We supply drive units to machine builders, who bolt them to servo axes where a straight motor would stick out too far.
We need a right-angle planetary gearbox for our 130 mm servo motors, sold without motor or brake.

1. Ratio 5:1. Output torque 220 N m, and 440 N m in an emergency stop. The motor runs at 3,000 rpm, 6,000 at most.
2. The output shaft carries 2,000 N across its middle and 1,400 N along it, together with the torque.
3. Bearing life of 20,000 hours at rated torque and those loads, at 100 rpm of the output.
4. Backlash at the output of 10 arcmin or less.
5. Motor side: 130 mm square flange, 110 mm pilot up to 6 mm high, four M8 screws on a 145 mm circle, and a plain shaft 24 mm in diameter and 58 mm long. Builders change motors on the machine with hand tools, without disturbing the gearing.
6. Output side: pilot 80 h7, 4 mm high; four M10 threads on a 100 mm circle; shaft 25 h7, 50 mm long, ending 55 mm from the mounting face, with a DIN 6885 keyway for an 8 x 7 x 40 key and an M10 thread in its end.
7. At most 285 mm long, 210 mm high to the motor face and no wider than the motor flange. At most 12 kg.
8. Any mounting attitude, in dusty workshops with some coolant splash. No relubrication.
9. 1,500 a year, at a factory cost of no more than 700 euros.
10. The maker is a precision machining and gear shop. It can't grind gear teeth, and has no dedicated machine for generating internal or angle-drive teeth.

## Design

**What the torque does inside**

At 220 N m and 5:1 the input side carries 220 / 5 = 44 N m, about 46 with losses. An emergency stop doubles everything, so each input joint must hold 92 N m. At 100 rpm of the output the motor side turns at 500 rpm, which is the speed for that side's life sums.

**Where to turn the corner**

| Option | At the brief's limits | Result |
|---|---|---|
| Bevels 1:1, then planets 5:1 | 44 N m at a mean radius of 22.8 mm: 1,930 N on the bevel teeth | chosen |
| Planets first, bevels at the output | 220 N m on the same bevels: 9,650 N | needs far larger bevels |
| Bevels 2:1, planets 2.5:1 | in the same 86.4 mm ring pitch circle, planets shrink to 14.4 mm | smaller than their own 15 mm pins |
| Output on two deep-groove 6007s, centres 16 mm apart | 2,000 x 56.5 / 16 = 7,060 N; (16 / 7.06)³ = 12 million turns | about 1,900 hours |
| Output on two 7007 B, back to back | load centres about 56 mm apart: 2,000 x 76.5 / 56 = 2,730 N; with 1,400 N along the shaft, 2,730 + 0.55 x 1,400 = 3,500 N; (24 / 3.5)³ = 322 million turns | about 54,000 hours, chosen |

The input shaft has the same problem, because its pinion overhangs. Two 6007s side by side would see 1,930 x 37.2 / 14 = 5,130 N from the tangential force alone, about 1,000 hours. A 7007 B pair puts its lower load centre about 3 mm from the mesh. I use that pair on all three shafts: six equal bearings, which serves the cost aim.

**Bevels that can be set without a press**

Both gears have 18 teeth, module 3, a 12 mm face and a 30 degree spiral. A ground shim under the outer rings on each gear's shaft, nominally 1.5 mm, sets contact and backlash. The gears are 57 mm across and the bearing shoulders are open to 58, so each shaft lifts out whole to change its shim.

The driven gear is one piece with its shaft, since only 3.5 mm of hub lies between gear and bearing. The pinion is separate, on a key: 46 N m / 11 mm = 4,180 N over 14 x 2.5 mm is 120 MPa, and 240 in an emergency stop, where C45 yields at 340 or more.

**Sharing the load between three planets**

Sun 24, planets 36 and ring 96 teeth of module 0.9 give 1 + 96 / 24 = 5. (24 + 96) / 3 is whole, so three planets fit evenly. Each pin, 27 mm out, takes 220 / (3 x 0.027) = 2,720 N, and each mesh half of that.

The sun stands on a 14 mm quill, pressed into the bevel shaft. Bending it 0.02 mm takes about 170 N against 1,360 N at a mesh, so the sun finds its own centre. The press fit holds about 130 N m at its loosest, against 92.

The carrier is a cage in one piece with the output shaft, so each pin is held at both ends.

**The ring gear as housing wall**

A ring inside a separate shell would add a piece and a ground fit. Instead the ring is the housing, 115 mm outside and 39 mm long, between a steel bearing seat and the front housing. This also serves the cost aim. Eight M6 screws at 15 N m give about 12.5 kN each. At a friction of 0.1 on the 50 mm radius they hold 500 N m against 440. The dowels only set the angle.

**Gripping a plain motor shaft**

The motor's shaft enters a slit socket, squeezed by a collar with one M8 screw. At 41 N m the screw pulls 25.6 kN, and π x 0.1 x 25,600 x 0.024 = 193 N m, less what it takes to bend socket and collar. I count on 160. The key reaches the screw through a hole in the adapter's side, closed by a plug. The adapter is a separate piece, bolted on after the 83 mm seal support, which wouldn't pass its 66 mm neck.

**Pieces and how they are made**

| Pieces | Material | Process | What it asks of the shape |
|---|---|---|---|
| Angle housing | aluminium A356 | gravity die cast round a sand core, bored | 1.5 degrees of draft in the screw pockets |
| Motor adapter; seal support | aluminium 6061-T6 | milled and turned; turned | holes open to a tool |
| Bearing seat, front housing | steel C45 | turned, drilled, ground | round spigots and bores |
| Ring gear | 42CrMo4 | turned, broached | end recesses wider than the tooth roots |
| Output carrier | 42CrMo4 | forged, turned, milled, ground | windows open from three sides |
| Input shaft, clamp collar, output nut | 42CrMo4 | turned from heat-treated stock | slits a saw can reach |
| Bevel shaft, driving bevel | 16MnCr5 | turned, teeth ball milled, case hardened, polished | full round roots |
| Sun gear, planets | 16MnCr5 | turned, hobbed, case hardened, polished | room for the hob to run out |
| Planet pins | 100Cr6 | turned, hardened, ground | steps in one direction |
| Thrust washers | spring steel | stamped | flat |
| Ring nut, shims, spacer | C45 | turned; rings parted and ground | parallel faces |
| Pinion washer; access plug | 42CrMo4; 11SMnPb30 | parted and ground; turned | plain |

The housing's inner room is 90 mm wide behind a 71 mm neck, so a solid core couldn't be drawn out. Milling it would start from a 5.2 kg block and still need undercutting. Hence the sand core.

**Bought parts, seals and cables**

I buy the bearings, three needle cages, two seals, locknut, key, sun washer, lock washers, dowels and 30 screws. The input seal's lip runs at π x 0.035 x 100 = 11 m/s at 6,000 rpm, so it is FKM. The output lip sees about 3 m/s, and NBR will do. Both stages are greased for life, and sealant closes the flange joints. There are no cables or hoses.

**Assembly and service**

1. Put needles and washers into the planets, slide these into the carrier's windows and press in the pins.
2. Press the carrier through its rear bearing in the front housing. Add spacer, front bearing, nut and seal.
3. Slide the ring over the planets and fit the front screws.
4. Press the sun into the bevel shaft, then add bearings and locknut. Fit shaft and shim into the seat.
5. Try both shafts in the angle housing to choose the shims.
6. Screw seat to ring, then the housing to the seat. Lower the input shaft with a slight twist.
7. Fit seal support, seal, collar, adapter and plug.

To change a motor, take out the plug, turn the motor until the clamp screw faces the hole, loosen the screw and remove four flange screws. A hanging load would drop as soon as the clamp lets go of the motor and its brake, so it must be propped in that position before the screw is loosened and stay so until the new motor is clamped. The manual packed with each gearbox must print this as a warning, just ahead of the step that loosens the screw: "Prop a hanging load now. Leave the prop in place until the new motor is bolted on and clamped."

**Check against the brief**

| Need | Verdict |
|---|---|
| 1. Ratio | met, 5:1 |
| 1. Torque and speed | the joints summed above hold 440 N m; the output key then puts 440 / 0.0125 / (32 x 3) = 367 MPa on the buyer's key and hub, above the 340 that C45 is sure to bear, so a stronger steel must be agreed for both; tooth strength and heat at 6,000 rpm to be tested |
| 2, 3. Shaft loads and life | output pair about 54,000 hours by the sum above; input pair estimated at 27,000, the shortest; both assume 24 kN a bearing, against 16 for a 6007 of equal size, so the bearing maker must confirm it or the lives be summed again; shaft fatigue at the keyway to be worked out; to be tested |
| 4. Backlash | planet teeth 5.1, needles 1.5, bevels 1.8: 8.4 arcmin, as long as the pinion screw's clamping takes up the key's play, which would add 1.9 and miss the 10; that grip must be worked out, or the key fitted closer; to be tested |
| 5, 6. Interfaces | met: motor pilot 110 x 7 deep, M8 on 145, socket 24, its floor 60.5 below the motor face; output pilot 80 x 4, M10 on 100, shaft 25 x 50 ending at 55, keyway 8 x 40, M10 in its end |
| 7. Size | met: 258.5 of 285 long, 187 of 210 high, 130 wide |
| 7. Mass | about 10.6 kg estimated; to be weighed |
| 8. Sealing, any attitude, grease life | to be tested; the output seal needs a dust lip, and the output nut a full 50 mm track under it where its lead-in now tapers; neither is in the model yet |
| 9. Cost, volume | not costed; served by the ring as housing, one bearing size and the casting; a costing is due before release, and so is proof of machine time for 1,500 x 2 x 105 min = 5,250 hours of bevel milling a year |
| 10. Maker's machines | no teeth ground, bevels ball milled; a broaching machine or supplier for the ring is still to be found |

These weak spots stay open:

- At a steady 3,000 rpm and full torque, lives fall to a sixth.
- Unground teeth must be sorted to hold the backlash.
- Ball milling takes an estimated 105 minutes a bevel gear, the largest cost among the made pieces.
- The as-cast housing limits its M8 screws to 16 N m.
- The front joint has only 14 percent in hand in an emergency stop, and scatter in screw tension must still be counted.
- The gearing back-drives, so a hanging load needs a motor brake, and the drive must limit the input to 92 N m. The buyer has yet to agree to both.

design.py (build123d, millimetres) builds the pieces and their assembly, and ends with product, the parts list, where each made piece names the folder of its shop programs. Its other words: bodies: what moves as one, the first standing still; joins: how the copies of a body hold; joints: a tree, each at 0 in the pose drawn; couples: gears, screws, belts and cables; order: each copy with the way it comes from, and how far; show: about six seconds of the product at work; stands: false if it is held, hung or bolted down; mounted: what a wall, door or bench holds; part_of: the larger machine; yearly: how many are made in a year; spec: the ratings, loads, sizes and flows of such a product; tolerances: datums, sizes and fits that matter, by piece. Part 1 of 2:

FILE: design.py
"""Right-angle planetary servo reducer, frame 120: spiral bevels 1:1 and one planetary stage 5:1, 220 N m at the output."""
import math

from build123d import *


# X_ sizes run along the output axis and Z_ sizes up the motor axis, both from the apex, where the two cross.
# Round pieces are built about their own z. Their outlines are rows of (diameter, z) or (diameter, z, chamfer).

# ---- Fits and edges
SLIP = 0.03  # in a socket or keyway, and off the ground spigot that enters the casting
CLOSE = 0.015  # off the ring gear's ground spigots, and on an H6 bore round an outer ring
TURNED_PLAY = 0.06  # off a turned spigot
SEAT_FIT = 0.01  # on a k5 journal
PRESS = 0.04  # on a ground pin or shank that is pressed in
EDGE, LEAD_IN, MOUTH = 0.5, 0.8, 0.3
DRILL_POINT = 140
PITCH = {3: 0.5, 5: 0.8, 6: 1, 8: 1.25, 10: 1.5}
CLEARANCE = {3: 3.4, 5: 5.5, 6: 6.6, 8: 9}
COUNTERBORE = {3: 6.5, 6: 11, 8: 14}
FINE_PITCH, FINE_RELIEF = 1.5, 2.5  # of the three nuts on the bearings, and the width of their thread reliefs
M6_SINK, M6_THREAD = 6.5, 12  # depth of counterbores and of threads

# ---- Bought parts
BEARING_BORE, BEARING_D, BEARING_W, BALLS = 35, 62, 14, 15  # 7007 B, C = 24 kN; a pair stands back to back on each of the three shafts
JOURNAL_D, BEARING_SEAT_D = BEARING_BORE + SEAT_FIT, BEARING_D + CLOSE
INPUT_SEAL = (35, 52, 7)  # DIN 3760
OUTPUT_SEAL = (50, 68, 7)
LOCKNUT_D, LOCKNUT_FACE_D, LOCKNUT_T = 52, 44, 8  # DIN 981 KM7
KEY_W, KEY_L, KEY_IN_SHAFT, KEY_IN_HUB = 6, 14, 3.5, 2.8  # DIN 6885 B, for a 22 shaft
LOCK_WASHER = (8.1, 12.7, 2)  # DIN 7980 for M8
LOCK_WASHER_GAP = 1.2
SUN_WASHER = (8.4, 23, 4)  # DIN 6340 for M8
CAP_HEADS = {3: (5.5, 2.5), 5: (8.5, 4), 6: (10, 5), 8: (13, 6)}  # ISO 4762: head, key
DOWEL_D, DOWEL_L = 5, 20  # ISO 2338
DOWEL_TIGHT, DOWEL_FREE, DOWEL_PILOT = 4.98, 5.3, 4.8  # the spigot centres a joint; the dowel only clocks it, and is free in the second piece
DOWEL_DEPTH = DOWEL_L / 2 + 0.5
NEEDLE_D, NEEDLE_L, NEEDLES, NEEDLE_CAGE_W = 3, 17.8, 13, 20.6  # DIN 5405 K 15 x 21 x 21

# ---- Main sizes
BODY_D = 115
AXIS_HEIGHT = BODY_D / 2
X_REAR, X_JOINT, X_RING, X_FRONT, X_MOUNT = -47.5, 57.5, 68, 107, 138.5
Z_TOP, Z_MOTOR = 88, 129.5

# ---- Angle housing
REAR_D, REAR_ROUND = 70, 5.5
CORNER_D = 130
CORNER_ANGLE = math.degrees(math.acos(BODY_D / CORNER_D))
FLAT_CROWN = 0.8  # the upper and the lower flat fall so far from the parting, as draft
CONE_D, CONE_ANGLE, CONE_FOOT = 114.5, 16, 15
BOSS_D, BOSS_L, BOSS_ROUND, BOSS_CIRCLE, BOSS_TURN = 25, 25, 10, 104, 30
PAD_X = 44.8  # a fifth, blind boss on the side of the output
POCKET_R, X_POCKET = 6.8, 47.5
POCKET_DRAFT = 1.5
SPOTFACE_D, SPOTFACE_DEPTH = 13, 1  # the drafted seat is faced under the washer
HOUSING_SCREW_CIRCLE = 102
HOUSING_SCREW_ANGLES = (CORNER_ANGLE, 180 - CORNER_ANGLE, 180 + CORNER_ANGLE, -CORNER_ANGLE)
JOINT_SPIGOT_D, JOINT_SPIGOT_L = 80, 5
ROOM_REAR, ROOM_FRONT, ROOM_ROUND = (57, -40), (93, 46), 6  # the cored room: diameter and station of each end
RIB_R, TUBE_D, Z_TUBE = 13, 76, 30  # metal that the core leaves round the screw pockets and the input bearings
NECK_D, X_NECK = 71, 25  # cored round the seat's sleeve
BOSS_THREAD = 17
ADAPTER_DOWEL_R, ADAPTER_DOWEL_ANGLE = 48, 75

# ---- Motor adapter: 130 servo flange, pilot 110 H7, four M8 on 145
ADAPTER_W, ADAPTER_D, ADAPTER_T = 130, 165, Z_MOTOR - Z_TOP
ADAPTER_CHAMFER_D, ADAPTER_CHAMFER_H = 138, 7.2
MOTOR_PILOT_D, MOTOR_PILOT_DEPTH, MOTOR_CIRCLE, MOTOR_THREAD = 110, 7, 145, 20
ADAPTER_SPIGOT_L, ADAPTER_NECK_D, ADAPTER_ROOM_D, ADAPTER_GRIP = 4, 66, 80, 16
PLUG_X, Z_PLUG, PLUG_SEAT_D, PLUG_HEAD_T = -20, 99.5, 15, 3
PLUG_D, PLUG_CROWN, PLUG_SLOT_W, PLUG_SLOT_DEPTH, PLUG_TURN = 14.8, 0.7, 0.8, 1.6, 48
PLUG_THREAD_D, PLUG_PITCH, PLUG_L, PLUG_RELIEF, PLUG_TAPPED = 12, 1.5, 15, (9.8, 2.5), 18

# ---- Spiral bevel pair
BEVEL_TEETH, BEVEL_MODULE, BEVEL_FACE, BEVEL_BACKLASH = 18, 3, 12, 0.06
PRESSURE_ANGLE, BEVEL_PRESSURE_ANGLE, SPIRAL_ANGLE, TRACE_RADIUS, PITCH_CONE = 20, 22.5, 30, 38.1, 45
BEVEL_ADDENDUM, BEVEL_FOOT, BEVEL_DEDENDUM = 0.8, 0.7, 1  # modules; from the foot of the involute the root is one full round
ROOT_SWEEP = 77  # degrees of that round to each side
CROWNING, TIP_RELIEF = 0.015, 0.01  # off each flank at toe and heel, and at the tip
CONE_DISTANCE = BEVEL_TEETH * BEVEL_MODULE / 2 / math.sin(math.radians(PITCH_CONE))
FACE_CONE = PITCH_CONE + math.degrees(math.atan(BEVEL_ADDENDUM * BEVEL_MODULE / CONE_DISTANCE))
FOOT_CONE, ROOT_CONE = (PITCH_CONE - math.degrees(math.atan(depth * BEVEL_MODULE / CONE_DISTANCE)) for depth in (BEVEL_FOOT, BEVEL_DEDENDUM))
BEVEL_D, BEVEL_BORE, BEVEL_HUB_D, BEVEL_TOE, BEVEL_BACK = 57, 22, 44, 20.5, 30.5
RETAINER_D, RETAINER_T, RETAINER_BORE = 31, 8, 8.4  # the pinion's washer
KEYWAY_R, HUB_FLATS = 0.5, 41
THROAT_D = BEVEL_D + 1  # each gear passes through the shoulder of its own bearings, and through its shim
SHIM_T = 1.5  # under each pair's outer rings; ground 1.3 to 1.7 in steps of 0.02, each of which is 0.014 of backlash
CLAMP_GAP = 1  # stays open behind whatever clamps the outer rings

# ---- Input shaft
Z_BEARING = 39
Z_UPPER_BEARING, Z_SHOULDER = Z_BEARING + BEARING_W, Z_BEARING + 2 * BEARING_W
STUB_DRAW = 1  # stub and key can go so far into the hub, twice what the bearings' widths may lack, so the washer always bears on the pinion
Z_STUB, Z_JOURNAL, Z_KEY = BEVEL_TOE + STUB_DRAW, Z_BEARING + 1, BEVEL_TOE + 0.6
STUB_THREAD = 19
SHOULDER_D, SHOULDER_T = 41, 2.5
Z_LAND_END, Z_SLIT, SLIT_W, SLIT_SAW_D = 82.5, 84, 2, 80
MOTOR_SHAFT_D, MOTOR_SHAFT_ROOM = 24, 60.5  # 24 F7 for a motor shaft 58 long
SOCKET_F7, SOCKET_POSITION = (0.02, 0.041), 0.02  # the bore is ground last, in one holding with the journal
SOCKET_D, SOCKET_FOOT_D, Z_SOCKET = 29, 32, 110.5
COLLAR_D, COLLAR_T, COLLAR_SEAT, COLLAR_THREAD, COLLAR_CLEARANCE = 60, 20, 8.5, 14, 8.4
COLLAR_FLAT, COLLAR_FLAT_TURN = 25.7, 14  # the flat balances slit, counterbores and screws
KEEPER_SEAT, KEEPER_L = 22.7, 10  # an M3 screw whose tip stands free in a hole of the socket keeps the slack collar on, and the slits in line
Z_COLLAR = Z_PLUG - COLLAR_T / 2
SUPPORT_D, SUPPORT_T, SUPPORT_NOSE_L, SUPPORT_LIP_D, SUPPORT_RELIEF = 84, 11, 4, 46, 1.5
SUPPORT_SCREWS, SUPPORT_CIRCLE, SUPPORT_THREAD = 4, 73, 11
Z_SUPPORT_BORE = Z_SHOULDER + SUPPORT_NOSE_L - CLAMP_GAP
OUTER_SHOULDER_D, SPACER_PLAY = 56, 0.1

# ---- Bearing seat and bevel shaft
PLATE_T, PLATE_CHAMFER = X_RING - X_JOINT, 6
X_BEARING, SLEEVE_D, SLEEVE_LIP_T = 34, 68, 2
X_LOCKNUT = X_BEARING + 2 * BEARING_W
X_SHAFT_END = X_LOCKNUT + LOCKNUT_T
NUT_RELIEF_D = 32.7
RING_NUT_D, RING_NUT_T, RING_NUT_CIRCLE = 68, 7.5, 61  # it clamps the outer rings
PEG_HOLES, PEG_D, PEG_DEPTH, PEG_MOUTH = 4, 3, 3.5, 0.1  # for the face spanner, in ring nut and output nut
SEAT_SCREWS, SEAT_DOWEL_ANGLE = 6, 270

# ---- Planetary stage
MODULE, SUN_TEETH, PLANET_TEETH, PLANETS, BACKLASH = 0.9, 24, 36, 3, 0.04
RING_TEETH = SUN_TEETH + 2 * PLANET_TEETH
RATIO = 1 + RING_TEETH / SUN_TEETH
ORBIT = MODULE * (SUN_TEETH + PLANET_TEETH) / 2
PLANET_ANGLES = [90 + 360 / PLANETS * k for k in range(PLANETS)]
PLANET_W, SUN_W, X_PLANETS, TOOTH_CHAMFER = 22, 23, 87, 0.4
PIN_D, PIN_TIP_D, PIN_SINK, NEEDLE_PLAY = 15, 12, 0.3, 0.012
PIN_HEAD_HOLE = PIN_D + SLIP  # the needles' track passes through it untouched
PLANET_BORE = PIN_D + 2 * NEEDLE_D + NEEDLE_PLAY
THRUST_D, THRUST_BORE, THRUST_T, THRUST_RECESS, THRUST_PLAY = 25, 15.2, 0.91, 0.5, 0.2  # each washer is centred in a recess of the planet
SUN_SHANK_D, SUN_PRESS, SUN_THREAD = 20, 0.07, 18  # ground h6, and pressed flush into the H6 bore of the bevel gear's head, clear of the bearings
QUILL_D, QUILL_TAPER, QUILL_ROOM_D, SUN_NECK_D = 14, 8, 21, 19
RING_L = X_FRONT - X_RING  # the ring is broached in steel tempered to 300 HB and left without nitriding
RING_DEDENDUM = 1.28  # modules, to the bottom of a full round root
RING_SPIGOT_D, RING_SPIGOT_L, RING_RECESS, SCREW_CIRCLE = 90, 2.5, 3, 100
X_CAGE, CAGE_D, CAGE_L, CAGE_BORE, CAGE_BORE_DEPTH = 71, 82, 33.5, 30, 28.5
WINDOW_W, WINDOW_L, WINDOW_R, WINDOW_FLOOR, WINDOW_LEAD_IN = 42, 23, 5, 8.5, 1

# ---- Output: pilot 80 h7, four M10 on 100, shaft 25 h7 with keyway DIN 6885 A 8 x 40 and an M10 end hole
PILOT_D, PILOT_L = 80, 4
SHAFT_D, X_COLLAR, X_END, COLLAR_NOSE_D = 25, 143.5, 193.5, 31
KEYWAY_W, KEYWAY_L, KEYWAY_DEPTH, KEYWAY_SETBACK = 8, 40, 4, 5  # left empty; an 8 x 7 x 40 key goes in with the driven hub
END_THREAD, END_MOUTH_D = 22, 12.5  # as deep as DIN 332, with a plain 90 degree mouth
X_OUTPUT_BEARING = X_CAGE + CAGE_L + 0.5
X_RIB, OUTPUT_SPAN = X_OUTPUT_BEARING + BEARING_W, 2  # a rib of the front housing stands between the outer rings
X_OUTPUT_NUT, X_OUTPUT_SEAL = X_RIB + OUTPUT_SPAN + BEARING_W, X_MOUNT + PILOT_L - OUTPUT_SEAL[2]
OUTPUT_NUT_T, OUTPUT_NUT_CIRCLE = X_MOUNT + PILOT_L - X_OUTPUT_NUT, 41  # the nut preloads the pair, and the seal runs on it
SEAL_LEAD_D, SEAL_LEAD_L = 46.4, 3.2  # the 30 degree lead-in of DIN 3760 for a 50 track
FRONT_L = X_MOUNT - X_FRONT
FRONT_SCREWS, MOUNT_THREAD, FRONT_DOWEL_ANGLE, FRONT_RECESS_D = 8, 16, 0, 84

FOOT = (Align.CENTER, Align.CENTER, Align.MIN)
HEAD = (Align.CENTER, Align.CENTER, Align.MAX)


def polar(radius, angle):
    return radius * math.cos(math.radians(angle)), radius * math.sin(math.radians(angle))


def ring_of(circle, count, first=0):
    return [polar(circle / 2, first + 360 / count * k) for k in range(count)]


def point_of(d):
    """The length of a drill's point."""
    return d / 2 / math.tan(math.radians(DRILL_POINT / 2))


def core_of(size):
    return round(size - PITCH[size] + 0.01, 1)


def drilled_for(size, depth):
    return depth + 3 * PITCH[size]


def relief_at(d, x):
    """A thread's relief that reaches just past the bearing's face at x: diameter, from, to."""
    return d, x + EDGE - FINE_RELIEF, x + EDGE


BOSS_POINTS = ring_of(BOSS_CIRCLE, 4, BOSS_TURN)
MOTOR_POINTS = ring_of(MOTOR_CIRCLE, 4, 45)
HOUSING_SCREW_POINTS = [polar(HOUSING_SCREW_CIRCLE / 2, a) for a in HOUSING_SCREW_ANGLES]
SEAT_SCREW_POINTS = ring_of(SCREW_CIRCLE, SEAT_SCREWS)
FRONT_SCREW_POINTS = ring_of(SCREW_CIRCLE, FRONT_SCREWS, 180 / FRONT_SCREWS)
MOUNT_POINTS = ring_of(SCREW_CIRCLE, 4, 45)
SUPPORT_POINTS = ring_of(SUPPORT_CIRCLE, SUPPORT_SCREWS, 45)
PIN_POINTS = [polar(ORBIT, a) for a in PLANET_ANGLES]
ADAPTER_DOWEL = polar(ADAPTER_DOWEL_R, ADAPTER_DOWEL_ANGLE)
SEAT_DOWEL = polar(SCREW_CIRCLE / 2, SEAT_DOWEL_ANGLE)
FRONT_DOWEL = polar(SCREW_CIRCLE / 2, FRONT_DOWEL_ANGLE)
SEAT_DOWEL_DEPTH = (DOWEL_L - PLATE_T) / 2 + 1


# ---------------------------------------------------------------- Features


def chamfered(rows, side):
    """An outline as (radius, z) with its chamfers cut. side is 1 for an outside and -1 for a bore."""
    corners = [Vector(row[0] / 2, row[1]) for row in rows]
    corners = [corners[0] - Vector(side, 0), *corners, corners[-1] - Vector(side, 0)]
    points = []
    for row, before, corner, after in zip(rows, corners, corners[1:], corners[2:]):
        cut = [corner + (other - corner).normalized() * row[2] for other in (before, after)] if len(row) > 2 else [corner]
        points += [(p.X, p.Y) for p in cut]
    return points


def half_section(outside, bore=None):
    """The sketch that is revolved about z."""
    inside = chamfered(bore, -1) if bore else [(0, outside[0][1]), (0, outside[-1][1])]
    with BuildSketch(Plane.XZ) as section:
        Polygon(*chamfered(outside, 1), *inside[::-1], align=None)
    return section.sketch


def plain(d, length, edge=EDGE):
    return [(d, 0, edge), (d, length, edge)]


def hole_tool(d, depth, core=None, core_depth=None, mouth=MOUTH):
    """A hole from z = 0 downward with a chamfered mouth; if it is blind, the core drill runs on below it."""
    rows = [(core, -core_depth), (core, -depth)] if core else []
    rows += [(d, -depth), (d, -mouth), (d + 2 * mouth, 0)]
    tip = -core_depth - point_of(core) if core else -depth
    with BuildPart() as tool:
        revolve(half_section(rows, [(0, tip), (0, 0)]), Axis.Z)
    return tool.part


def tapped(size, depth):
    return hole_tool(size, depth, core_of(size), drilled_for(size, depth))


def reamed(d, depth):
    return hole_tool(d, depth, DOWEL_PILOT, depth + 1.5)


def drilled(d, depth, mouth=MOUTH):
    with BuildPart() as tool:
        revolve(half_section([(d, -depth), (d, -mouth), (d + 2 * mouth, 0)], [(0, -depth - point_of(d)), (0, 0)]), Axis.Z)
    return tool.part


def band(d, start, end, bore=0):
    """A disc or ring between two heights, for grooves."""
    with BuildPart() as tool:
        with BuildSketch(Plane.XY.offset(start)):
            Circle(d / 2)
            if bore:
                Circle(bore / 2, mode=Mode.SUBTRACT)
        extrude(amount=end - start)
    return tool.part


def on_top(z, points):
    return Locations(*[Pos(x, y, z) for x, y in points])


def from_below(z, points):
    return Locations(*[Pos(x, y, z) * Rot(180, 0, 0) for x, y in points])


def keyway(shaft_d, z, length, width, depth, angle=0):
    """A keyway with round ends along z, centred at z, that opens toward the angle."""
    floor = Plane(origin=(*polar(shaft_d / 2 - depth, angle), z), x_dir=(0, 0, 1), z_dir=(*polar(1, angle), 0))
    with BuildPart() as tool:
        with BuildSketch(floor):
            SlotOverall(length, width)
        extrude(amount=depth + 1)
    return tool.part


def spur_flank(teeth, low, high, thinning):
    """An involute flank as (radius, angle from the tooth's middle), from low to high."""
    pitch, alpha = MODULE * teeth / 2, math.radians(PRESSURE_ANGLE)
    base = pitch * math.cos(alpha)
    half = (math.pi * MODULE / 2 - thinning) / (2 * pitch) + math.tan(alpha) - alpha
    first, last = (math.sqrt(max((r / base) ** 2 - 1, 0.01)) for r in (low, high))
    rolls = [first + (last - first) * k / 4 for k in range(5)]
    return [(base * math.hypot(1, t), math.degrees(half - t + math.atan(t))) for t in rolls]


def spur_outline(teeth, flank, root=None, crest=None, first=0):
    """All teeth of a wheel."""
    step, edges = 360 / teeth, []
    for middle in (first + step * k for k in range(teeth)):
        rising, falling = [polar(r, middle - a) for r, a in flank], [polar(r, middle + a) for r, a in flank[::-1]]
        edges += [Edge.make_spline([Vector(p) for p in side]) for side in (rising, falling)]
        edges.append(Edge.make_three_point_arc(rising[-1], polar(crest or flank[-1][0], middle), falling[0]))
        edges.append(Edge.make_three_point_arc(falling[-1], polar(root or flank[0][0], middle + step / 2), polar(flank[0][0], middle + step - flank[0][1])))
    return Face(Wire(edges))


def tip_d(teeth):
    return MODULE * (teeth + 2)


def hobbed_outline(teeth):
    pitch = MODULE * teeth / 2
    flank = spur_flank(teeth, pitch - 0.85 * MODULE, pitch + MODULE + 0.05, BACKLASH / 2)
    return spur_outline(teeth, flank, pitch - 1.25 * MODULE)


def tooth_gaps(teeth):
    with BuildSketch() as gaps:
        Circle(tip_d(teeth) / 2 + 1)
        add(hobbed_outline(teeth), mode=Mode.SUBTRACT)
    return gaps.sketch


def bevel_profile(share):
    """The cone angle and half the gap's angle about the axis, in radians. share is 0 in the middle of the root, 1 at the foot of the involute and 2 at the tip."""
    pitch, root, foot, face, sweep = (math.radians(a) for a in (PITCH_CONE, ROOT_CONE, FOOT_CONE, FACE_CONE, ROOT_SWEEP))
    base = math.asin(math.sin(pitch) * math.cos(math.atan(math.tan(math.radians(BEVEL_PRESSURE_ANGLE)) / math.cos(math.radians(SPIRAL_ANGLE)))))

    def involute(g):
        return math.acos(math.cos(g) / math.cos(base)) / math.sin(base) - math.acos(math.tan(base) / math.tan(g))

    cone = foot + (face - foot) * max(share - 1, 0)
    half_gap = math.pi / 2 / BEVEL_TEETH + involute(cone) - involute(pitch)
    if share >= 1:
        return cone, half_gap
    return root + (foot - root) * (1 - math.cos(share * sweep)) / (1 - math.cos(sweep)), half_gap * math.sin(share * sweep) / math.sin(sweep)


def bevel_flank(distance, share, hand):
    """A point of the first tooth gap: a crowned spherical involute along a circular trace. The sign of share picks the flank; hand is 1 or -1."""
    pitch, spiral, mean = math.radians(PITCH_CONE), math.radians(SPIRAL_ANGLE), CONE_DISTANCE - BEVEL_FACE / 2
    centre = math.sqrt(mean**2 + TRACE_RADIUS**2 - 2 * mean * TRACE_RADIUS * math.sin(spiral))

    def trace(r):
        return math.acos((r**2 + centre**2 - TRACE_RADIUS**2) / (2 * r * centre))

    cone, half_gap = bevel_profile(abs(share))
    relief = BEVEL_BACKLASH / 4 + CROWNING * (2 * (distance - mean) / BEVEL_FACE) ** 2 + TIP_RELIEF * max(2 * abs(share) - 3, 0) ** 2
    half_gap += min(abs(share), 1) * relief / (distance * math.sin(pitch))
    turn = math.pi / BEVEL_TEETH + math.copysign(half_gap, share) + hand * (trace(distance) - trace(mean)) / math.sin(pitch)
    return Vector(distance * math.sin(cone) * math.cos(turn), distance * math.sin(cone) * math.sin(turn), distance * math.cos(cone))


def bevel_gap(hand):
    """One tooth gap, lofted through sections square to the gear's axis."""
    shares = [0.25, 0.5, 0.75, 1, 1.1, 1.25, 1.45, 1.65, 1.85, 2.1]
    shares = [*(-share for share in shares[::-1]), 0, *shares]
    sections = []
    for z in range(17, 32, 2):
        points = [bevel_flank(z / math.cos(bevel_profile(abs(share))[0]), share, hand) for share in shares]
        along = [math.copysign(min(abs(share), 1) + 3 * max(abs(share) - 1, 0), share) for share in shares]
        sections.append(Wire([Edge.make_spline(points, parameters=along), Edge.make_line(points[-1], points[0])]))
    return Solid.make_loft(sections)


# ---------------------------------------------------------------- Angle housing

ALONG = Plane.YZ  # z along the output axis
RIGHT_HAND, LEFT_HAND = 1, -1


def body_outline(x, d, flats):
    """The housing across the output axis: a circle, or a square with turned corners, in ten matching edges."""
    shoulder = math.degrees(math.asin((BODY_D - 2 * FLAT_CROWN) / CORNER_D))
    stations = [-CORNER_ANGLE, CORNER_ANGLE, shoulder, 90, 180 - shoulder]
    stations += [180 + angle for angle in (*stations, 180 - CORNER_ANGLE)]
    edges = []
    for k, (first, last) in enumerate(zip(stations, stations[1:])):
        start, middle, end = ((x, *polar((BODY_D if flats and angle % 90 == 0 else d) / 2, angle)) for angle in (first, (first + last) / 2, last))
        edges.append(Edge.make_line(start, end) if flats and k % 5 in (0, 2, 3) else Edge.make_three_point_arc(start, middle, end))
    return Wire(edges)


def boss(length):
    with BuildPart() as part:
        Cylinder(BOSS_D / 2, length, align=HEAD)
        fillet(part.edges().sort_by(Axis.Z)[0], BOSS_ROUND)
    return part.part


def screw_pockets():
    """Four pockets along the output axis: one wall and the seat have draft for the die, the other wall flares along the radius."""
    centre = Vector(HOUSING_SCREW_POINTS[0])
    upper, inner, lower = (centre + Vector(polar(POCKET_R, a)) for a in (CORNER_ANGLE + 90, CORNER_ANGLE + 180, -90 - POCKET_DRAFT))
    with BuildSketch(ALONG.offset(X_POCKET)) as outlines:
        with BuildLine():
            ThreePointArc(upper, inner, lower)
            Polyline(lower, lower + Vector(polar(20, -POCKET_DRAFT)), upper + Vector(polar(20, CORNER_ANGLE)), upper)
        make_face()
        mirror(about=Plane.XZ)
        mirror(about=Plane.YZ)
    with BuildPart() as pockets:
        extrude(outlines.sketch, X_POCKET - X_REAR, dir=(-1, 0, 0))
        with BuildSketch():
            Polygon((X_REAR, -CORNER_D / 2), (X_POCKET, -CORNER_D / 2), (X_POCKET - CORNER_D / 2 * math.tan(math.radians(POCKET_DRAFT)), 0),
                    (X_POCKET, CORNER_D / 2), (X_REAR, CORNER_D / 2), align=None)
        extrude(amount=BODY_D / 2, both=True, mode=Mode.INTERSECT)
    return pockets.part


def housing_skin(stock=0, spare=0):
    """The outside. As cast, cone and bosses run on through the stock on the motor face, and the cone's rim has a little to spare."""
    with BuildPart() as skin:
        add(Solid.make_loft([body_outline(X_REAR, REAR_D, False), body_outline(X_JOINT, CORNER_D, True)], ruled=True))
        fillet(skin.faces().sort_by(Axis.X)[0].edges(), REAR_ROUND)
        height, flare = Z_TOP - CONE_FOOT, math.tan(math.radians(CONE_ANGLE))
        with Locations((0, 0, CONE_FOOT)):
            Cone(CONE_D / 2 - height * flare, CONE_D / 2 + stock * flare + spare, height + stock, rotation=(0, 0, 90), align=FOOT)
        with on_top(Z_TOP + stock, [*BOSS_POINTS, (PAD_X, 0)]):
            add(boss(BOSS_L + stock))
        add(screw_pockets(), mode=Mode.SUBTRACT)
    return skin.part


def housing_room():
    """What the sand core leaves free: a cone that follows the outside, less the ribs behind the pockets and the tube round the input bearings."""
    with BuildPart() as room:
        with Locations(ALONG.offset(ROOM_REAR[1])):
            Cone(ROOM_REAR[0] / 2, ROOM_FRONT[0] / 2, ROOM_FRONT[1] - ROOM_REAR[1], align=FOOT)
        fillet(room.edges().filter_by(GeomType.CIRCLE), ROOM_ROUND)
        with Locations(ALONG.offset(X_REAR)), Locations(*HOUSING_SCREW_POINTS):
            Cylinder(RIB_R, X_JOINT - X_REAR, align=FOOT, mode=Mode.SUBTRACT)
        add(band(TUBE_D, Z_TUBE, Z_TOP), mode=Mode.SUBTRACT)
        with Locations(ALONG.offset(X_NECK)):
            Cylinder(NECK_D / 2, X_JOINT - X_NECK, align=FOOT)
    return room.part


Z_SHIM, Z_THROAT = Z_BEARING - SHIM_T, Z_TUBE - 12
INPUT_BORES = [(THROAT_D, Z_THROAT), (THROAT_D, Z_SHIM), (BEARING_SEAT_D, Z_SHIM), (BEARING_SEAT_D, Z_SUPPORT_BORE - LEAD_IN),
               (BEARING_SEAT_D + 2 * LEAD_IN, Z_SUPPORT_BORE), (SUPPORT_D, Z_SUPPORT_BORE), (SUPPORT_D, Z_TOP - LEAD_IN), (SUPPORT_D + 2 * LEAD_IN, Z_TOP)]
JOINT_RECESS = JOINT_SPIGOT_L + 0.5


def make_angle_housing():
    with BuildPart() as housing:
        add(housing_skin())
        add(housing_room(), mode=Mode.SUBTRACT)
        revolve(half_section(INPUT_BORES), Axis.Z, mode=Mode.SUBTRACT)
        with on_top(Z_SUPPORT_BORE, SUPPORT_POINTS):
            add(tapped(5, SUPPORT_THREAD), mode=Mode.SUBTRACT)
        with on_top(Z_TOP, BOSS_POINTS):
            add(tapped(8, BOSS_THREAD), mode=Mode.SUBTRACT)
        with on_top(Z_TOP, [ADAPTER_DOWEL]):
            add(reamed(DOWEL_TIGHT, DOWEL_DEPTH), mode=Mode.SUBTRACT)
        with Locations(ALONG.offset(X_JOINT)):
            add(hole_tool(JOINT_SPIGOT_D, JOINT_RECESS, mouth=LEAD_IN), mode=Mode.SUBTRACT)
            with Locations(*HOUSING_SCREW_POINTS):
                add(hole_tool(CLEARANCE[8], X_JOINT - X_POCKET + 1), mode=Mode.SUBTRACT)
            with Locations(SEAT_DOWEL):
                add(drilled(DOWEL_FREE, SEAT_DOWEL_DEPTH), mode=Mode.SUBTRACT)
        with Locations(ALONG.offset(X_POCKET)), Locations(*HOUSING_SCREW_POINTS):
            Cylinder(SPOTFACE_D / 2, SPOTFACE_DEPTH, align=HEAD, mode=Mode.SUBTRACT)
    return housing.part


# ---------------------------------------------------------------- Motor side

ADAPTER_OUTSIDE = [(SUPPORT_D - TURNED_PLAY, -ADAPTER_SPIGOT_L, EDGE), (SUPPORT_D - TURNED_PLAY, 0), (ADAPTER_CHAMFER_D, 0), (ADAPTER_D, ADAPTER_CHAMFER_H), (ADAPTER_D, ADAPTER_T)]
ADAPTER_BORE = [(ADAPTER_NECK_D, -ADAPTER_SPIGOT_L, EDGE), (ADAPTER_NECK_D, ADAPTER_SPIGOT_L, EDGE), (ADAPTER_ROOM_D, ADAPTER_SPIGOT_L),
                (ADAPTER_ROOM_D, ADAPTER_T - MOTOR_PILOT_DEPTH, EDGE), (MOTOR_PILOT_D, ADAPTER_T - MOTOR_PILOT_DEPTH), (MOTOR_PILOT_D, ADAPTER_T, LEAD_IN)]
PLUG_FACE = Plane(origin=(PLUG_X, -ADAPTER_W / 2, Z_PLUG - Z_TOP), x_dir=(1, 0, 0), z_dir=(0, -1, 0))
KEY_PASSAGE = ADAPTER_W / 2 - 25  # from the side into the collar's room


def make_motor_adapter():
    with BuildPart() as adapter:
        revolve(half_section(ADAPTER_OUTSIDE, ADAPTER_BORE), Axis.Z)
        Box(ADAPTER_W, ADAPTER_W, 3 * ADAPTER_T, mode=Mode.INTERSECT)
        with on_top(ADAPTER_T, MOTOR_POINTS):
            add(tapped(8, MOTOR_THREAD), mode=Mode.SUBTRACT)
        with on_top(ADAPTER_T, BOSS_POINTS):
            CounterBoreHole(CLEARANCE[8] / 2, COUNTERBORE[8] / 2, ADAPTER_T - ADAPTER_GRIP)
        with from_below(0, [ADAPTER_DOWEL]):
            add(drilled(DOWEL_FREE, DOWEL_DEPTH), mode=Mode.SUBTRACT)
        with Locations(PLUG_FACE):
            Cylinder(PLUG_SEAT_D / 2, PLUG_HEAD_T, align=HEAD, mode=Mode.SUBTRACT)
            Cylinder(PLUG_THREAD_D / 2, PLUG_HEAD_T + PLUG_TAPPED, align=HEAD, mode=Mode.SUBTRACT)
            Cylinder((PLUG_THREAD_D - PLUG_PITCH) / 2, KEY_PASSAGE, align=HEAD, mode=Mode.SUBTRACT)
    return adapter.part


PLUG_OUTSIDE = [(PLUG_THREAD_D, -PLUG_L, 1), (PLUG_THREAD_D, 0), (PLUG_D, 0), (PLUG_D, PLUG_HEAD_T - PLUG_CROWN)]
PLUG_DOME_R = ((PLUG_D / 2) ** 2 + PLUG_CROWN**2) / (2 * PLUG_CROWN)


def make_access_plug():
    with BuildPart() as plug:
        revolve(half_section(PLUG_OUTSIDE), Axis.Z)
        with BuildSketch(Plane.XZ):
            with BuildLine():
                crown = RadiusArc((0, PLUG_HEAD_T), (PLUG_D / 2, PLUG_HEAD_T - PLUG_CROWN), PLUG_DOME_R)
                Polyline(crown @ 1, (0, PLUG_HEAD_T - PLUG_CROWN), crown @ 0)
            make_face()
        revolve(axis=Axis.Z)
        add(band(PLUG_D, -PLUG_RELIEF[1], 0, PLUG_RELIEF[0]), mode=Mode.SUBTRACT)
        with Locations((0, 0, PLUG_HEAD_T - PLUG_SLOT_DEPTH)):
            Box(2 * PLUG_D, PLUG_SLOT_W, PLUG_HEAD_T, align=FOOT, mode=Mode.SUBTRACT)
    return plug.part


def from_origin(origin, rows):
    """Rows given by their stations, measured from a piece's own origin."""
    return [(d, z - origin, *edge) for d, z, *edge in rows]


STUB_D = BEVEL_BORE + SEAT_FIT
INPUT_OUTSIDE = from_origin(Z_STUB, [
    (STUB_D, Z_STUB, LEAD_IN), (STUB_D, Z_JOURNAL), (JOURNAL_D, Z_JOURNAL, LEAD_IN), (JOURNAL_D, Z_SHOULDER),
    (SHOULDER_D, Z_SHOULDER, MOUTH), (SHOULDER_D, Z_SHOULDER + SHOULDER_T, MOUTH), (INPUT_SEAL[0], Z_SHOULDER + SHOULDER_T), (INPUT_SEAL[0], Z_LAND_END - 2),
    (SOCKET_FOOT_D, Z_LAND_END + 1), (SOCKET_FOOT_D, Z_COLLAR), (SOCKET_D - SLIP, Z_COLLAR), (SOCKET_D - SLIP, Z_SOCKET, EDGE)])
SOCKET_BORE_D, SOCKET_DEPTH = MOTOR_SHAFT_D + SLIP, Z_SOCKET - Z_MOTOR + MOTOR_SHAFT_ROOM
INPUT_L = Z_SOCKET - Z_STUB
STUB_KEYWAY = (KEY_L / 2, KEY_L + KEY_W)  # middle and length; it runs out of the stub's end


def make_input_shaft():
    with BuildPart() as shaft:
        revolve(half_section(INPUT_OUTSIDE), Axis.Z)
        with Locations((0, 0, INPUT_L)):
            add(hole_tool(SOCKET_BORE_D, SOCKET_DEPTH, mouth=EDGE), mode=Mode.SUBTRACT)
        with from_below(0, [(0, 0)]):
            add(tapped(8, STUB_THREAD), mode=Mode.SUBTRACT)
        add(keyway(BEVEL_BORE, *STUB_KEYWAY, KEY_W, KEY_IN_SHAFT), mode=Mode.SUBTRACT)
        with Locations(Plane.YZ.shift_origin((0, 0, Z_PLUG - Z_STUB))):
            Cylinder(CLEARANCE[3] / 2, SOCKET_D, align=FOOT, mode=Mode.SUBTRACT)
        with BuildSketch(Plane.YZ):
            with Locations((0, Z_SLIT - Z_STUB + SLIT_SAW_D / 2)):
                Circle(SLIT_SAW_D / 2)
        extrude(amount=SLIT_W / 2, both=True, mode=Mode.SUBTRACT)
    return shaft.part


COLLAR_OUTSIDE, COLLAR_BORE = plain(COLLAR_D, COLLAR_T, LEAD_IN), plain(SOCKET_D, COLLAR_T, LEAD_IN)
COLLAR_SCREW_SEAT = Plane(origin=(PLUG_X, -COLLAR_SEAT, COLLAR_T / 2), x_dir=(1, 0, 0), z_dir=(0, -1, 0))
KEEPER_SCREW_SEAT = Plane(origin=(0, KEEPER_SEAT, COLLAR_T / 2), x_dir=(1, 0, 0), z_dir=(0, 1, 0))


def make_clamp_collar():
    with BuildPart() as collar:
        revolve(half_section(COLLAR_OUTSIDE, COLLAR_BORE), Axis.Z)
        Box(COLLAR_D, SLIT_W, COLLAR_T, align=(Align.MAX, Align.CENTER, Align.MIN), mode=Mode.SUBTRACT)
        split(bisect_by=Plane.YZ.rotated((0, 0, COLLAR_FLAT_TURN)).offset(COLLAR_FLAT), keep=Keep.BOTTOM)
        with Locations(COLLAR_SCREW_SEAT):
            Cylinder(COUNTERBORE[8] / 2, COLLAR_D, align=FOOT, mode=Mode.SUBTRACT)
            Box(COLLAR_D, COUNTERBORE[8], COLLAR_D, align=(Align.MAX, Align.CENTER, Align.MIN), mode=Mode.SUBTRACT)
            Cylinder(COLLAR_CLEARANCE / 2, COLLAR_SEAT, align=HEAD, mode=Mode.SUBTRACT)
            Cylinder(8 / 2, COLLAR_SEAT + COLLAR_THREAD, align=HEAD, mode=Mode.SUBTRACT)
            Cylinder(core_of(8) / 2, COLLAR_D, align=HEAD, mode=Mode.SUBTRACT)
        with Locations(KEEPER_SCREW_SEAT):
            Cylinder(COUNTERBORE[3] / 2, COLLAR_D, align=FOOT, mode=Mode.SUBTRACT)
            Cylinder(3 / 2, KEEPER_L, align=HEAD, mode=Mode.SUBTRACT)
    return collar.part


SEAL_FLOOR = SUPPORT_T - INPUT_SEAL[2]
SUPPORT_OUTSIDE = [(BEARING_D - TURNED_PLAY, 0, MOUTH), (BEARING_D - TURNED_PLAY, SUPPORT_NOSE_L), (SUPPORT_D - 1, SUPPORT_NOSE_L, MOUTH), (SUPPORT_D - 1, SUPPORT_T, EDGE)]
SUPPORT_BORE = [(OUTER_SHOULDER_D, 0), (OUTER_SHOULDER_D, SUPPORT_RELIEF), (SUPPORT_LIP_D, SUPPORT_RELIEF), (SUPPORT_LIP_D, SEAL_FLOOR),
                (INPUT_SEAL[1], SEAL_FLOOR), (INPUT_SEAL[1], SUPPORT_T, LEAD_IN)]


def make_seal_support():
    """A flanged cap: its nose enters the bearing bore and clamps the outer rings onto their shim."""
    with BuildPart() as support:
        revolve(half_section(SUPPORT_OUTSIDE, SUPPORT_BORE), Axis.Z)
        with on_top(SUPPORT_T, SUPPORT_POINTS):
            Hole(CLEARANCE[5] / 2)
    return support.part


# Plain rings: outside, bore, length. The output spacer is ground to match the rib beside it
BEVEL_SHIM = (BEARING_D - SPACER_PLAY, THROAT_D, SHIM_T)
OUTPUT_SPACER = (SHOULDER_D, BEARING_BORE + SPACER_PLAY, OUTPUT_SPAN)
PINION_WASHER = (RETAINER_D, RETAINER_BORE, RETAINER_T)


def ring_rows(d, bore, length):
    """Outside and bore, with a lead-in at the upper end."""
    return [(d, 0), (d, length, MOUTH)], [(bore, 0), (bore, length, MOUTH)]


def plain_ring(d, bore, length):
    with BuildPart() as ring:
        revolve(half_section(*ring_rows(d, bore, length)), Axis.Z)
    return ring.part


def make_bevel_shim():
    return plain_ring(*BEVEL_SHIM)


def make_output_spacer():
    return plain_ring(*OUTPUT_SPACER)


def make_pinion_washer():
    return plain_ring(*PINION_WASHER)


# ---------------------------------------------------------------- Bevel stage; a gear's origin is the apex

HEEL_SUM, TOE_SUM = (r / math.cos(math.radians(PITCH_CONE)) for r in (CONE_DISTANCE, CONE_DISTANCE - BEVEL_FACE))  # radius + z on the end cones
FACE_SLOPE = math.tan(math.radians(FACE_CONE))
TOE_TIP_Z = TOE_SUM / (1 + FACE_SLOPE)
TOE_TIP_D = 2 * TOE_TIP_Z * FACE_SLOPE
BEVEL_RIM = [(TOE_TIP_D, TOE_TIP_Z), (BEVEL_D, BEVEL_D / 2 / FACE_SLOPE), (BEVEL_D, HEEL_SUM - BEVEL_D / 2), (2 * (HEEL_SUM - BEVEL_BACK), BEVEL_BACK), (BEVEL_HUB_D, BEVEL_BACK, LEAD_IN)]
BEVEL_FRONT = [(TOE_TIP_D - 0.6, TOE_TIP_Z), (2 * (TOE_SUM - BEVEL_TOE) - 0.6, BEVEL_TOE)]
PINION_OUTSIDE = [*BEVEL_RIM, (BEVEL_HUB_D, Z_BEARING, MOUTH)]
PINION_INSIDE = [*BEVEL_FRONT, (BEVEL_BORE, BEVEL_TOE, LEAD_IN), (BEVEL_BORE, Z_BEARING, LEAD_IN)]
HUB_KEYWAY = (2 * (BEVEL_BORE / 2 + KEY_IN_HUB), KEY_W + SLIP, KEYWAY_R)


def make_driving_bevel():
    with BuildPart() as gear:
        revolve(half_section(PINION_OUTSIDE, PINION_INSIDE), Axis.Z)
        with BuildSketch():
            RectangleRounded(*HUB_KEYWAY)
            split(bisect_by=Plane.YZ)
        extrude(amount=Z_BEARING, mode=Mode.SUBTRACT)
        with PolarLocations(0, BEVEL_TEETH):
            add(bevel_gap(LEFT_HAND), mode=Mode.SUBTRACT)
    return gear.part


NUT_GROOVE = relief_at(NUT_RELIEF_D, X_LOCKNUT)
DRIVEN_OUTSIDE = [*BEVEL_RIM, (BEVEL_HUB_D, X_BEARING, MOUTH), (JOURNAL_D, X_BEARING, EDGE), (JOURNAL_D, NUT_GROOVE[1]),
                  (BEARING_BORE, NUT_GROOVE[2]), (BEARING_BORE, X_SHAFT_END, 1)]
DRIVEN_INSIDE = [*BEVEL_FRONT, (SUN_SHANK_D, BEVEL_TOE, MOUTH), (SUN_SHANK_D, X_BEARING), (QUILL_ROOM_D, X_BEARING + 1.5), (QUILL_ROOM_D, X_SHAFT_END, EDGE)]


def make_bevel_shaft():
    with BuildPart() as shaft:
        revolve(half_section(DRIVEN_OUTSIDE, DRIVEN_INSIDE), Axis.Z)
        add(band(BEVEL_HUB_D, *NUT_GROOVE[1:], NUT_GROOVE[0]), mode=Mode.SUBTRACT)
        with BuildSketch(Plane.XY.offset(BEVEL_BACK)):  # two flats hold it against the locknut
            Circle(BEVEL_D / 2)
            Rectangle(BEVEL_D + 1, HUB_FLATS, mode=Mode.SUBTRACT)
        extrude(amount=X_BEARING - BEVEL_BACK, mode=Mode.SUBTRACT)
        with PolarLocations(0, BEVEL_TEETH):
            add(bevel_gap(RIGHT_HAND), mode=Mode.SUBTRACT)
    return shaft.part


RING_NUT_OUTSIDE = [(BEARING_D - 0.6, 0), (BEARING_D - 0.6, CLAMP_GAP), (RING_NUT_D, CLAMP_GAP, 1), (RING_NUT_D, RING_NUT_T, 1)]
RING_NUT_BORE, RING_NUT_PEGS = plain(OUTER_SHOULDER_D, RING_NUT_T, MOUTH), ring_of(RING_NUT_CIRCLE, PEG_HOLES)


def make_ring_nut():
    with BuildPart() as nut:
        revolve(half_section(RING_NUT_OUTSIDE, RING_NUT_BORE), Axis.Z)
        with on_top(RING_NUT_T, RING_NUT_PEGS):
            add(drilled(PEG_D, PEG_DEPTH, PEG_MOUTH), mode=Mode.SUBTRACT)
    return nut.part


X_SHIM, X_SEAT_END, X_SEAT_THREAD = X_BEARING - SHIM_T, X_RING + RING_SPIGOT_L, X_LOCKNUT - CLAMP_GAP
X_SLEEVE = X_SHIM - SLEEVE_LIP_T
SEAT_OUTSIDE = from_origin(X_JOINT, [
    (SLEEVE_D, X_SLEEVE, 1), (SLEEVE_D, X_JOINT - JOINT_SPIGOT_L), (JOINT_SPIGOT_D - SLIP, X_JOINT - JOINT_SPIGOT_L, LEAD_IN), (JOINT_SPIGOT_D - SLIP, X_JOINT),
    (CORNER_D, X_JOINT), (CORNER_D, X_RING - PLATE_CHAMFER), (BODY_D - 0.1, X_RING), (RING_SPIGOT_D - CLOSE, X_RING), (RING_SPIGOT_D - CLOSE, X_SEAT_END, EDGE)])
SEAT_BORE = from_origin(X_JOINT, [(THROAT_D, X_SLEEVE, MOUTH), (THROAT_D, X_SHIM), (BEARING_SEAT_D, X_SHIM), (BEARING_SEAT_D, X_SEAT_THREAD, LEAD_IN),
                                  (RING_NUT_D, X_SEAT_THREAD), (RING_NUT_D, X_SEAT_END, MOUTH)])
SEAT_GROOVE = (RING_NUT_D + 0.5, X_SEAT_THREAD - X_JOINT, X_SEAT_THREAD + FINE_RELIEF - X_JOINT)


def make_bearing_seat():
    with BuildPart() as seat:
        revolve(half_section(SEAT_OUTSIDE, SEAT_BORE), Axis.Z)
        Box(BODY_D, BODY_D, BODY_D, mode=Mode.INTERSECT)
        add(band(*SEAT_GROOVE), mode=Mode.SUBTRACT)
        with from_below(0, SEAT_SCREW_POINTS):
            CounterBoreHole(CLEARANCE[6] / 2, COUNTERBORE[6] / 2, M6_SINK, PLATE_T)
        with from_below(0, HOUSING_SCREW_POINTS):
            add(hole_tool(8, PLATE_T), mode=Mode.SUBTRACT)
        with from_below(0, [SEAT_DOWEL]):
            add(hole_tool(DOWEL_TIGHT, PLATE_T), mode=Mode.SUBTRACT)
    return seat.part


# ---------------------------------------------------------------- Planetary stage

SUN_SHANK_L, SUN_TEETH_FROM, SUN_L = (x - BEVEL_TOE for x in (X_BEARING, X_PLANETS - SUN_W / 2, X_PLANETS + SUN_W / 2))
SUN_OUTSIDE = [(SUN_SHANK_D + SUN_PRESS, 0, EDGE), (SUN_SHANK_D + SUN_PRESS, SUN_SHANK_L), (QUILL_D, SUN_SHANK_L + QUILL_TAPER), (QUILL_D, SUN_TEETH_FROM - QUILL_TAPER / 2),
               (SUN_NECK_D, SUN_TEETH_FROM), (tip_d(SUN_TEETH), SUN_TEETH_FROM, TOOTH_CHAMFER), (tip_d(SUN_TEETH), SUN_L, TOOTH_CHAMFER)]


def make_sun_gear():
    with BuildPart() as sun:
        revolve(half_section(SUN_OUTSIDE), Axis.Z)
        extrude(Plane.XY.offset(SUN_TEETH_FROM) * tooth_gaps(SUN_TEETH), SUN_W, mode=Mode.SUBTRACT)
        with from_below(0, [(0, 0)]):
            add(tapped(8, SUN_THREAD), mode=Mode.SUBTRACT)
    return sun.part


PLANET_OUTSIDE, RECESS_D = plain(tip_d(PLANET_TEETH), PLANET_W, TOOTH_CHAMFER), THRUST_D + THRUST_PLAY
PLANET_INSIDE = [(RECESS_D, 0), (RECESS_D, THRUST_RECESS), (PLANET_BORE, THRUST_RECESS, MOUTH),
                 (PLANET_BORE, PLANET_W - THRUST_RECESS, MOUTH), (RECESS_D, PLANET_W - THRUST_RECESS), (RECESS_D, PLANET_W)]


def make_planet():
    with BuildPart() as planet:
        revolve(half_section(PLANET_OUTSIDE, PLANET_INSIDE), Axis.Z)
        extrude(tooth_gaps(PLANET_TEETH), PLANET_W, mode=Mode.SUBTRACT)
    return planet.part


X_PIN, X_WINDOW = X_CAGE + PIN_SINK, (X_PLANETS - WINDOW_L / 2, X_PLANETS + WINDOW_L / 2)
PIN_OUTSIDE = from_origin(X_PIN, [
    (PIN_HEAD_HOLE + PRESS, X_PIN, MOUTH), (PIN_HEAD_HOLE + PRESS, X_WINDOW[0] - EDGE), (PIN_D, X_WINDOW[0]), (PIN_D, X_WINDOW[1], EDGE),
    (PIN_TIP_D + PRESS, X_WINDOW[1]), (PIN_TIP_D + PRESS, X_CAGE + CAGE_L - PIN_SINK, LEAD_IN)])


def make_planet_pin():
    """Head and tip are pressed into the cage's cheeks; the tip leads it through washers and needles, and its shoulder is the stop."""
    with BuildPart() as pin:
        revolve(half_section(PIN_OUTSIDE), Axis.Z)
    return pin.part


def make_thrust_washer():
    with BuildPart() as washer:
        with BuildSketch():
            Circle(THRUST_D / 2)
            Circle(THRUST_BORE / 2, mode=Mode.SUBTRACT)
        extrude(amount=THRUST_T)
    return washer.part


RING_TIP_D = MODULE * (RING_TEETH - 2)
RING_FLANK = spur_flank(RING_TEETH, RING_TIP_D / 2 - 0.1, MODULE * (RING_TEETH / 2 + 1), -BACKLASH / 2)
RING_ROOT_R = MODULE * (RING_TEETH / 2 + RING_DEDENDUM)
RING_OUTSIDE = plain(BODY_D, RING_L, 0.2)
RING_BORE = [(RING_SPIGOT_D, 0, EDGE), (RING_SPIGOT_D, RING_RECESS), (RING_TIP_D, RING_RECESS, TOOTH_CHAMFER),
             (RING_TIP_D, RING_L - RING_RECESS, TOOTH_CHAMFER), (RING_SPIGOT_D, RING_L - RING_RECESS), (RING_SPIGOT_D, RING_L, EDGE)]

def make_ring_gear():
    with BuildPart() as ring:
        revolve(half_section(RING_OUTSIDE, RING_BORE), Axis.Z)
        extrude(spur_outline(RING_TEETH, RING_FLANK, crest=RING_ROOT_R, first=180 / RING_TEETH), RING_L, dir=(0, 0, 1), mode=Mode.SUBTRACT)
        with on_top(RING_L, FRONT_SCREW_POINTS):
            add(tapped(6, M6_THREAD), mode=Mode.SUBTRACT)
        with on_top(RING_L, [FRONT_DOWEL]):
            add(drilled(DOWEL_FREE, DOWEL_DEPTH), mode=Mode.SUBTRACT)
        with from_below(0, SEAT_SCREW_POINTS):
            add(tapped(6, M6_THREAD), mode=Mode.SUBTRACT)
        with from_below(0, [SEAT_DOWEL]):
            add(drilled(DOWEL_FREE, SEAT_DOWEL_DEPTH), mode=Mode.SUBTRACT)
    return ring.part


CARRIER_L = X_END - X_CAGE
CARRIER_GROOVE = relief_at(NUT_RELIEF_D, X_OUTPUT_NUT - X_CAGE)
WAIST_D = CAGE_D - 2 * WINDOW_LEAD_IN  # its flanks are the lead-in of all three windows
CAGE_WAIST = from_origin(X_CAGE, [(CAGE_D, X_WINDOW[0] - WINDOW_LEAD_IN), (WAIST_D, X_WINDOW[0]), (WAIST_D, X_WINDOW[1]), (CAGE_D, X_WINDOW[1] + WINDOW_LEAD_IN)])
CARRIER_OUTSIDE = [(CAGE_D, 0, EDGE), *CAGE_WAIST, *from_origin(X_CAGE, [
    (CAGE_D, X_CAGE + CAGE_L, EDGE), (SHOULDER_D, X_CAGE + CAGE_L), (SHOULDER_D, X_OUTPUT_BEARING), (JOURNAL_D, X_OUTPUT_BEARING), (JOURNAL_D, X_CAGE + CARRIER_GROOVE[1]),
    (BEARING_BORE, X_CAGE + CARRIER_GROOVE[2]), (BEARING_BORE, X_MOUNT + PILOT_L), (COLLAR_NOSE_D, X_COLLAR), (SHAFT_D, X_COLLAR), (SHAFT_D, X_END, 1)])]
KEYWAY_Z, KEYWAY_ANGLE, WINDOW_Z = CARRIER_L - KEYWAY_SETBACK - KEYWAY_L / 2, 270, X_PLANETS - X_CAGE


def make_output_carrier():
    with BuildPart() as carrier:
        revolve(half_section(CARRIER_OUTSIDE), Axis.Z)
        add(band(SHOULDER_D, *CARRIER_GROOVE[1:], CARRIER_GROOVE[0]), mode=Mode.SUBTRACT)
        with from_below(0, [(0, 0)]):
            add(hole_tool(CAGE_BORE, CAGE_BORE_DEPTH, mouth=EDGE), mode=Mode.SUBTRACT)
        with from_below(0, PIN_POINTS):
            add(hole_tool(PIN_HEAD_HOLE, WINDOW_Z), mode=Mode.SUBTRACT)
            Hole(PIN_TIP_D / 2, CAGE_L)
        with BuildSketch(*[Plane(origin=(*polar(WINDOW_FLOOR, a), WINDOW_Z), x_dir=(0, 0, 1), z_dir=(*polar(1, a), 0)) for a in PLANET_ANGLES]):
            RectangleRounded(WINDOW_L, WINDOW_W, WINDOW_R)
        extrude(amount=CAGE_D / 2, mode=Mode.SUBTRACT)
        add(keyway(SHAFT_D, KEYWAY_Z, KEYWAY_L, KEYWAY_W, KEYWAY_DEPTH, KEYWAY_ANGLE), mode=Mode.SUBTRACT)
        with Locations((0, 0, CARRIER_L)):
            add(hole_tool(10, END_THREAD, core_of(10), drilled_for(10, END_THREAD), (END_MOUTH_D - 10) / 2), mode=Mode.SUBTRACT)
    return carrier.part


OUTPUT_NUT_OUTSIDE = [(LOCKNUT_FACE_D, 0), (LOCKNUT_FACE_D, MOUTH), (OUTPUT_SEAL[0], MOUTH), (OUTPUT_SEAL[0], OUTPUT_NUT_T - SEAL_LEAD_L), (SEAL_LEAD_D, OUTPUT_NUT_T)]
OUTPUT_NUT_BORE, OUTPUT_NUT_PEGS = plain(BEARING_BORE, OUTPUT_NUT_T, MOUTH), ring_of(OUTPUT_NUT_CIRCLE, PEG_HOLES)


def make_output_nut():
    with BuildPart() as nut:
        revolve(half_section(OUTPUT_NUT_OUTSIDE, OUTPUT_NUT_BORE), Axis.Z)
        with on_top(OUTPUT_NUT_T, OUTPUT_NUT_PEGS):
            add(drilled(PEG_D, PEG_DEPTH, PEG_MOUTH), mode=Mode.SUBTRACT)
    return nut.part


RIB_FROM, RIB_TO, SEAL_SHOULDER = X_RIB - X_FRONT, X_RIB + OUTPUT_SPAN - X_FRONT, X_OUTPUT_SEAL - X_FRONT
FRONT_OUTSIDE = [(RING_SPIGOT_D - CLOSE, -RING_SPIGOT_L, EDGE), (RING_SPIGOT_D - CLOSE, 0), (BODY_D, 0, 0.2), (BODY_D, FRONT_L, EDGE), (PILOT_D, FRONT_L), (PILOT_D, FRONT_L + PILOT_L, EDGE)]
FRONT_BORE = [(FRONT_RECESS_D, -RING_SPIGOT_L), (FRONT_RECESS_D, X_OUTPUT_BEARING - X_FRONT), (BEARING_SEAT_D, X_OUTPUT_BEARING - X_FRONT, LEAD_IN),
              (BEARING_SEAT_D, RIB_FROM), (OUTER_SHOULDER_D, RIB_FROM), (OUTER_SHOULDER_D, RIB_TO), (BEARING_SEAT_D, RIB_TO), (BEARING_SEAT_D, SEAL_SHOULDER, LEAD_IN),
              (OUTPUT_SEAL[1], SEAL_SHOULDER), (OUTPUT_SEAL[1], FRONT_L + PILOT_L, LEAD_IN)]


def make_front_housing():
    with BuildPart() as front:
        revolve(half_section(FRONT_OUTSIDE, FRONT_BORE), Axis.Z)
        with on_top(FRONT_L, FRONT_SCREW_POINTS):
            CounterBoreHole(CLEARANCE[6] / 2, COUNTERBORE[6] / 2, M6_SINK, FRONT_L)
        with on_top(FRONT_L, MOUNT_POINTS):
            add(tapped(10, MOUNT_THREAD), mode=Mode.SUBTRACT)
        with from_below(0, [FRONT_DOWEL]):
            add(reamed(DOWEL_TIGHT, DOWEL_DEPTH), mode=Mode.SUBTRACT)
    return front.part


# ---------------------------------------------------------------- Bought parts


BALL_D, BALL_CIRCLE = 0.29 * (BEARING_D - BEARING_BORE), (BEARING_D + BEARING_BORE) / 2


def make_inner_ring():
    # Balls and cage are one with this ring; contact angle and seals aren't drawn
    with BuildPart() as ring:
        revolve(half_section([(BALL_CIRCLE - 0.6 * BALL_D, z) for z in (0, BEARING_W)], plain(BEARING_BORE, BEARING_W, LEAD_IN)), Axis.Z)
        add(band(BALL_CIRCLE + 2, BEARING_W / 2 - 0.6, BEARING_W / 2 + 0.6, BALL_CIRCLE - 2))
        with Locations((0, 0, BEARING_W / 2)), PolarLocations(BALL_CIRCLE / 2, BALLS):
            Sphere(BALL_D / 2)
    return ring.part


def make_outer_ring():
    with BuildPart() as ring:
        revolve(half_section(plain(BEARING_D, BEARING_W, EDGE), [(BALL_CIRCLE + 0.6 * BALL_D, z) for z in (0, BEARING_W)]), Axis.Z)
        with Locations((0, 0, BEARING_W / 2)):
            Torus(BALL_CIRCLE / 2, BALL_D / 2 + 0.03, mode=Mode.SUBTRACT)
    return ring.part


def make_needle_set():
    # Needles and cage are drawn as one, and turn with the planet
    pitch = PLANET_BORE - NEEDLE_D
    with BuildPart() as needles:
        add(band(pitch + NEEDLE_D / 2, -NEEDLE_CAGE_W / 2, NEEDLE_CAGE_W / 2, pitch - NEEDLE_D / 2))
        with PolarLocations(pitch / 2, NEEDLES):
            Cylinder(NEEDLE_D / 2, NEEDLE_L)
    return needles.part


def make_lip_seal(bore, outside, width):
    """Its open side, at z = 0, faces the grease."""
    # Drawn as fitted and without its spring: free, the lip is 1 smaller and the case 0.3 larger
    lip, case = bore / 2, outside / 2
    with BuildPart() as seal:
        with BuildSketch(Plane.XZ):
            Polygon((case - 1.5, 0), (case - EDGE, 0), (case, EDGE), (case, width), (lip + 1, width), (lip + 0.8, width / 2), (lip, 1.8), (lip, 1.3),
                    (lip + 0.8, 0.6), (lip + 2.6, 0.6), (lip + 2.2, width - 1.4), (case - 1.5, width - 1.4), align=None)
        revolve(axis=Axis.Z)
    return seal.part


def make_locknut():
    with BuildPart() as nut:
        revolve(half_section([(LOCKNUT_FACE_D, 0), (LOCKNUT_D, 2.3), (LOCKNUT_D, LOCKNUT_T, MOUTH)], plain(BEARING_BORE, LOCKNUT_T, MOUTH)), Axis.Z)
        with PolarLocations(LOCKNUT_D / 2, 4):
            Box(4, 5, LOCKNUT_T, align=FOOT, mode=Mode.SUBTRACT)
    return nut.part


def make_key():
    """It lies along z and stands out toward x."""
    with BuildPart() as key:
        Box(KEY_W, KEY_W, KEY_L, align=(Align.MIN, Align.CENTER, Align.MIN))
        chamfer(key.edges().filter_by(Axis.Z), MOUTH)
    return key.part


def make_sun_washer():
    bore, outside, thickness = SUN_WASHER
    return band(outside, 0, thickness, bore)


def make_cap_screw(size, length):
    head, key = CAP_HEADS[size]
    with BuildPart() as screw:
        revolve(half_section([(size, -length, 0.075 * size), (size, 0), (head, 0), (head, size, 0.06 * size)]), Axis.Z)
        with BuildSketch(Plane.XY.offset(size)):
            RegularPolygon(key / 2, 6, major_radius=False)
        extrude(amount=-0.55 * size, mode=Mode.SUBTRACT)
    return screw.part
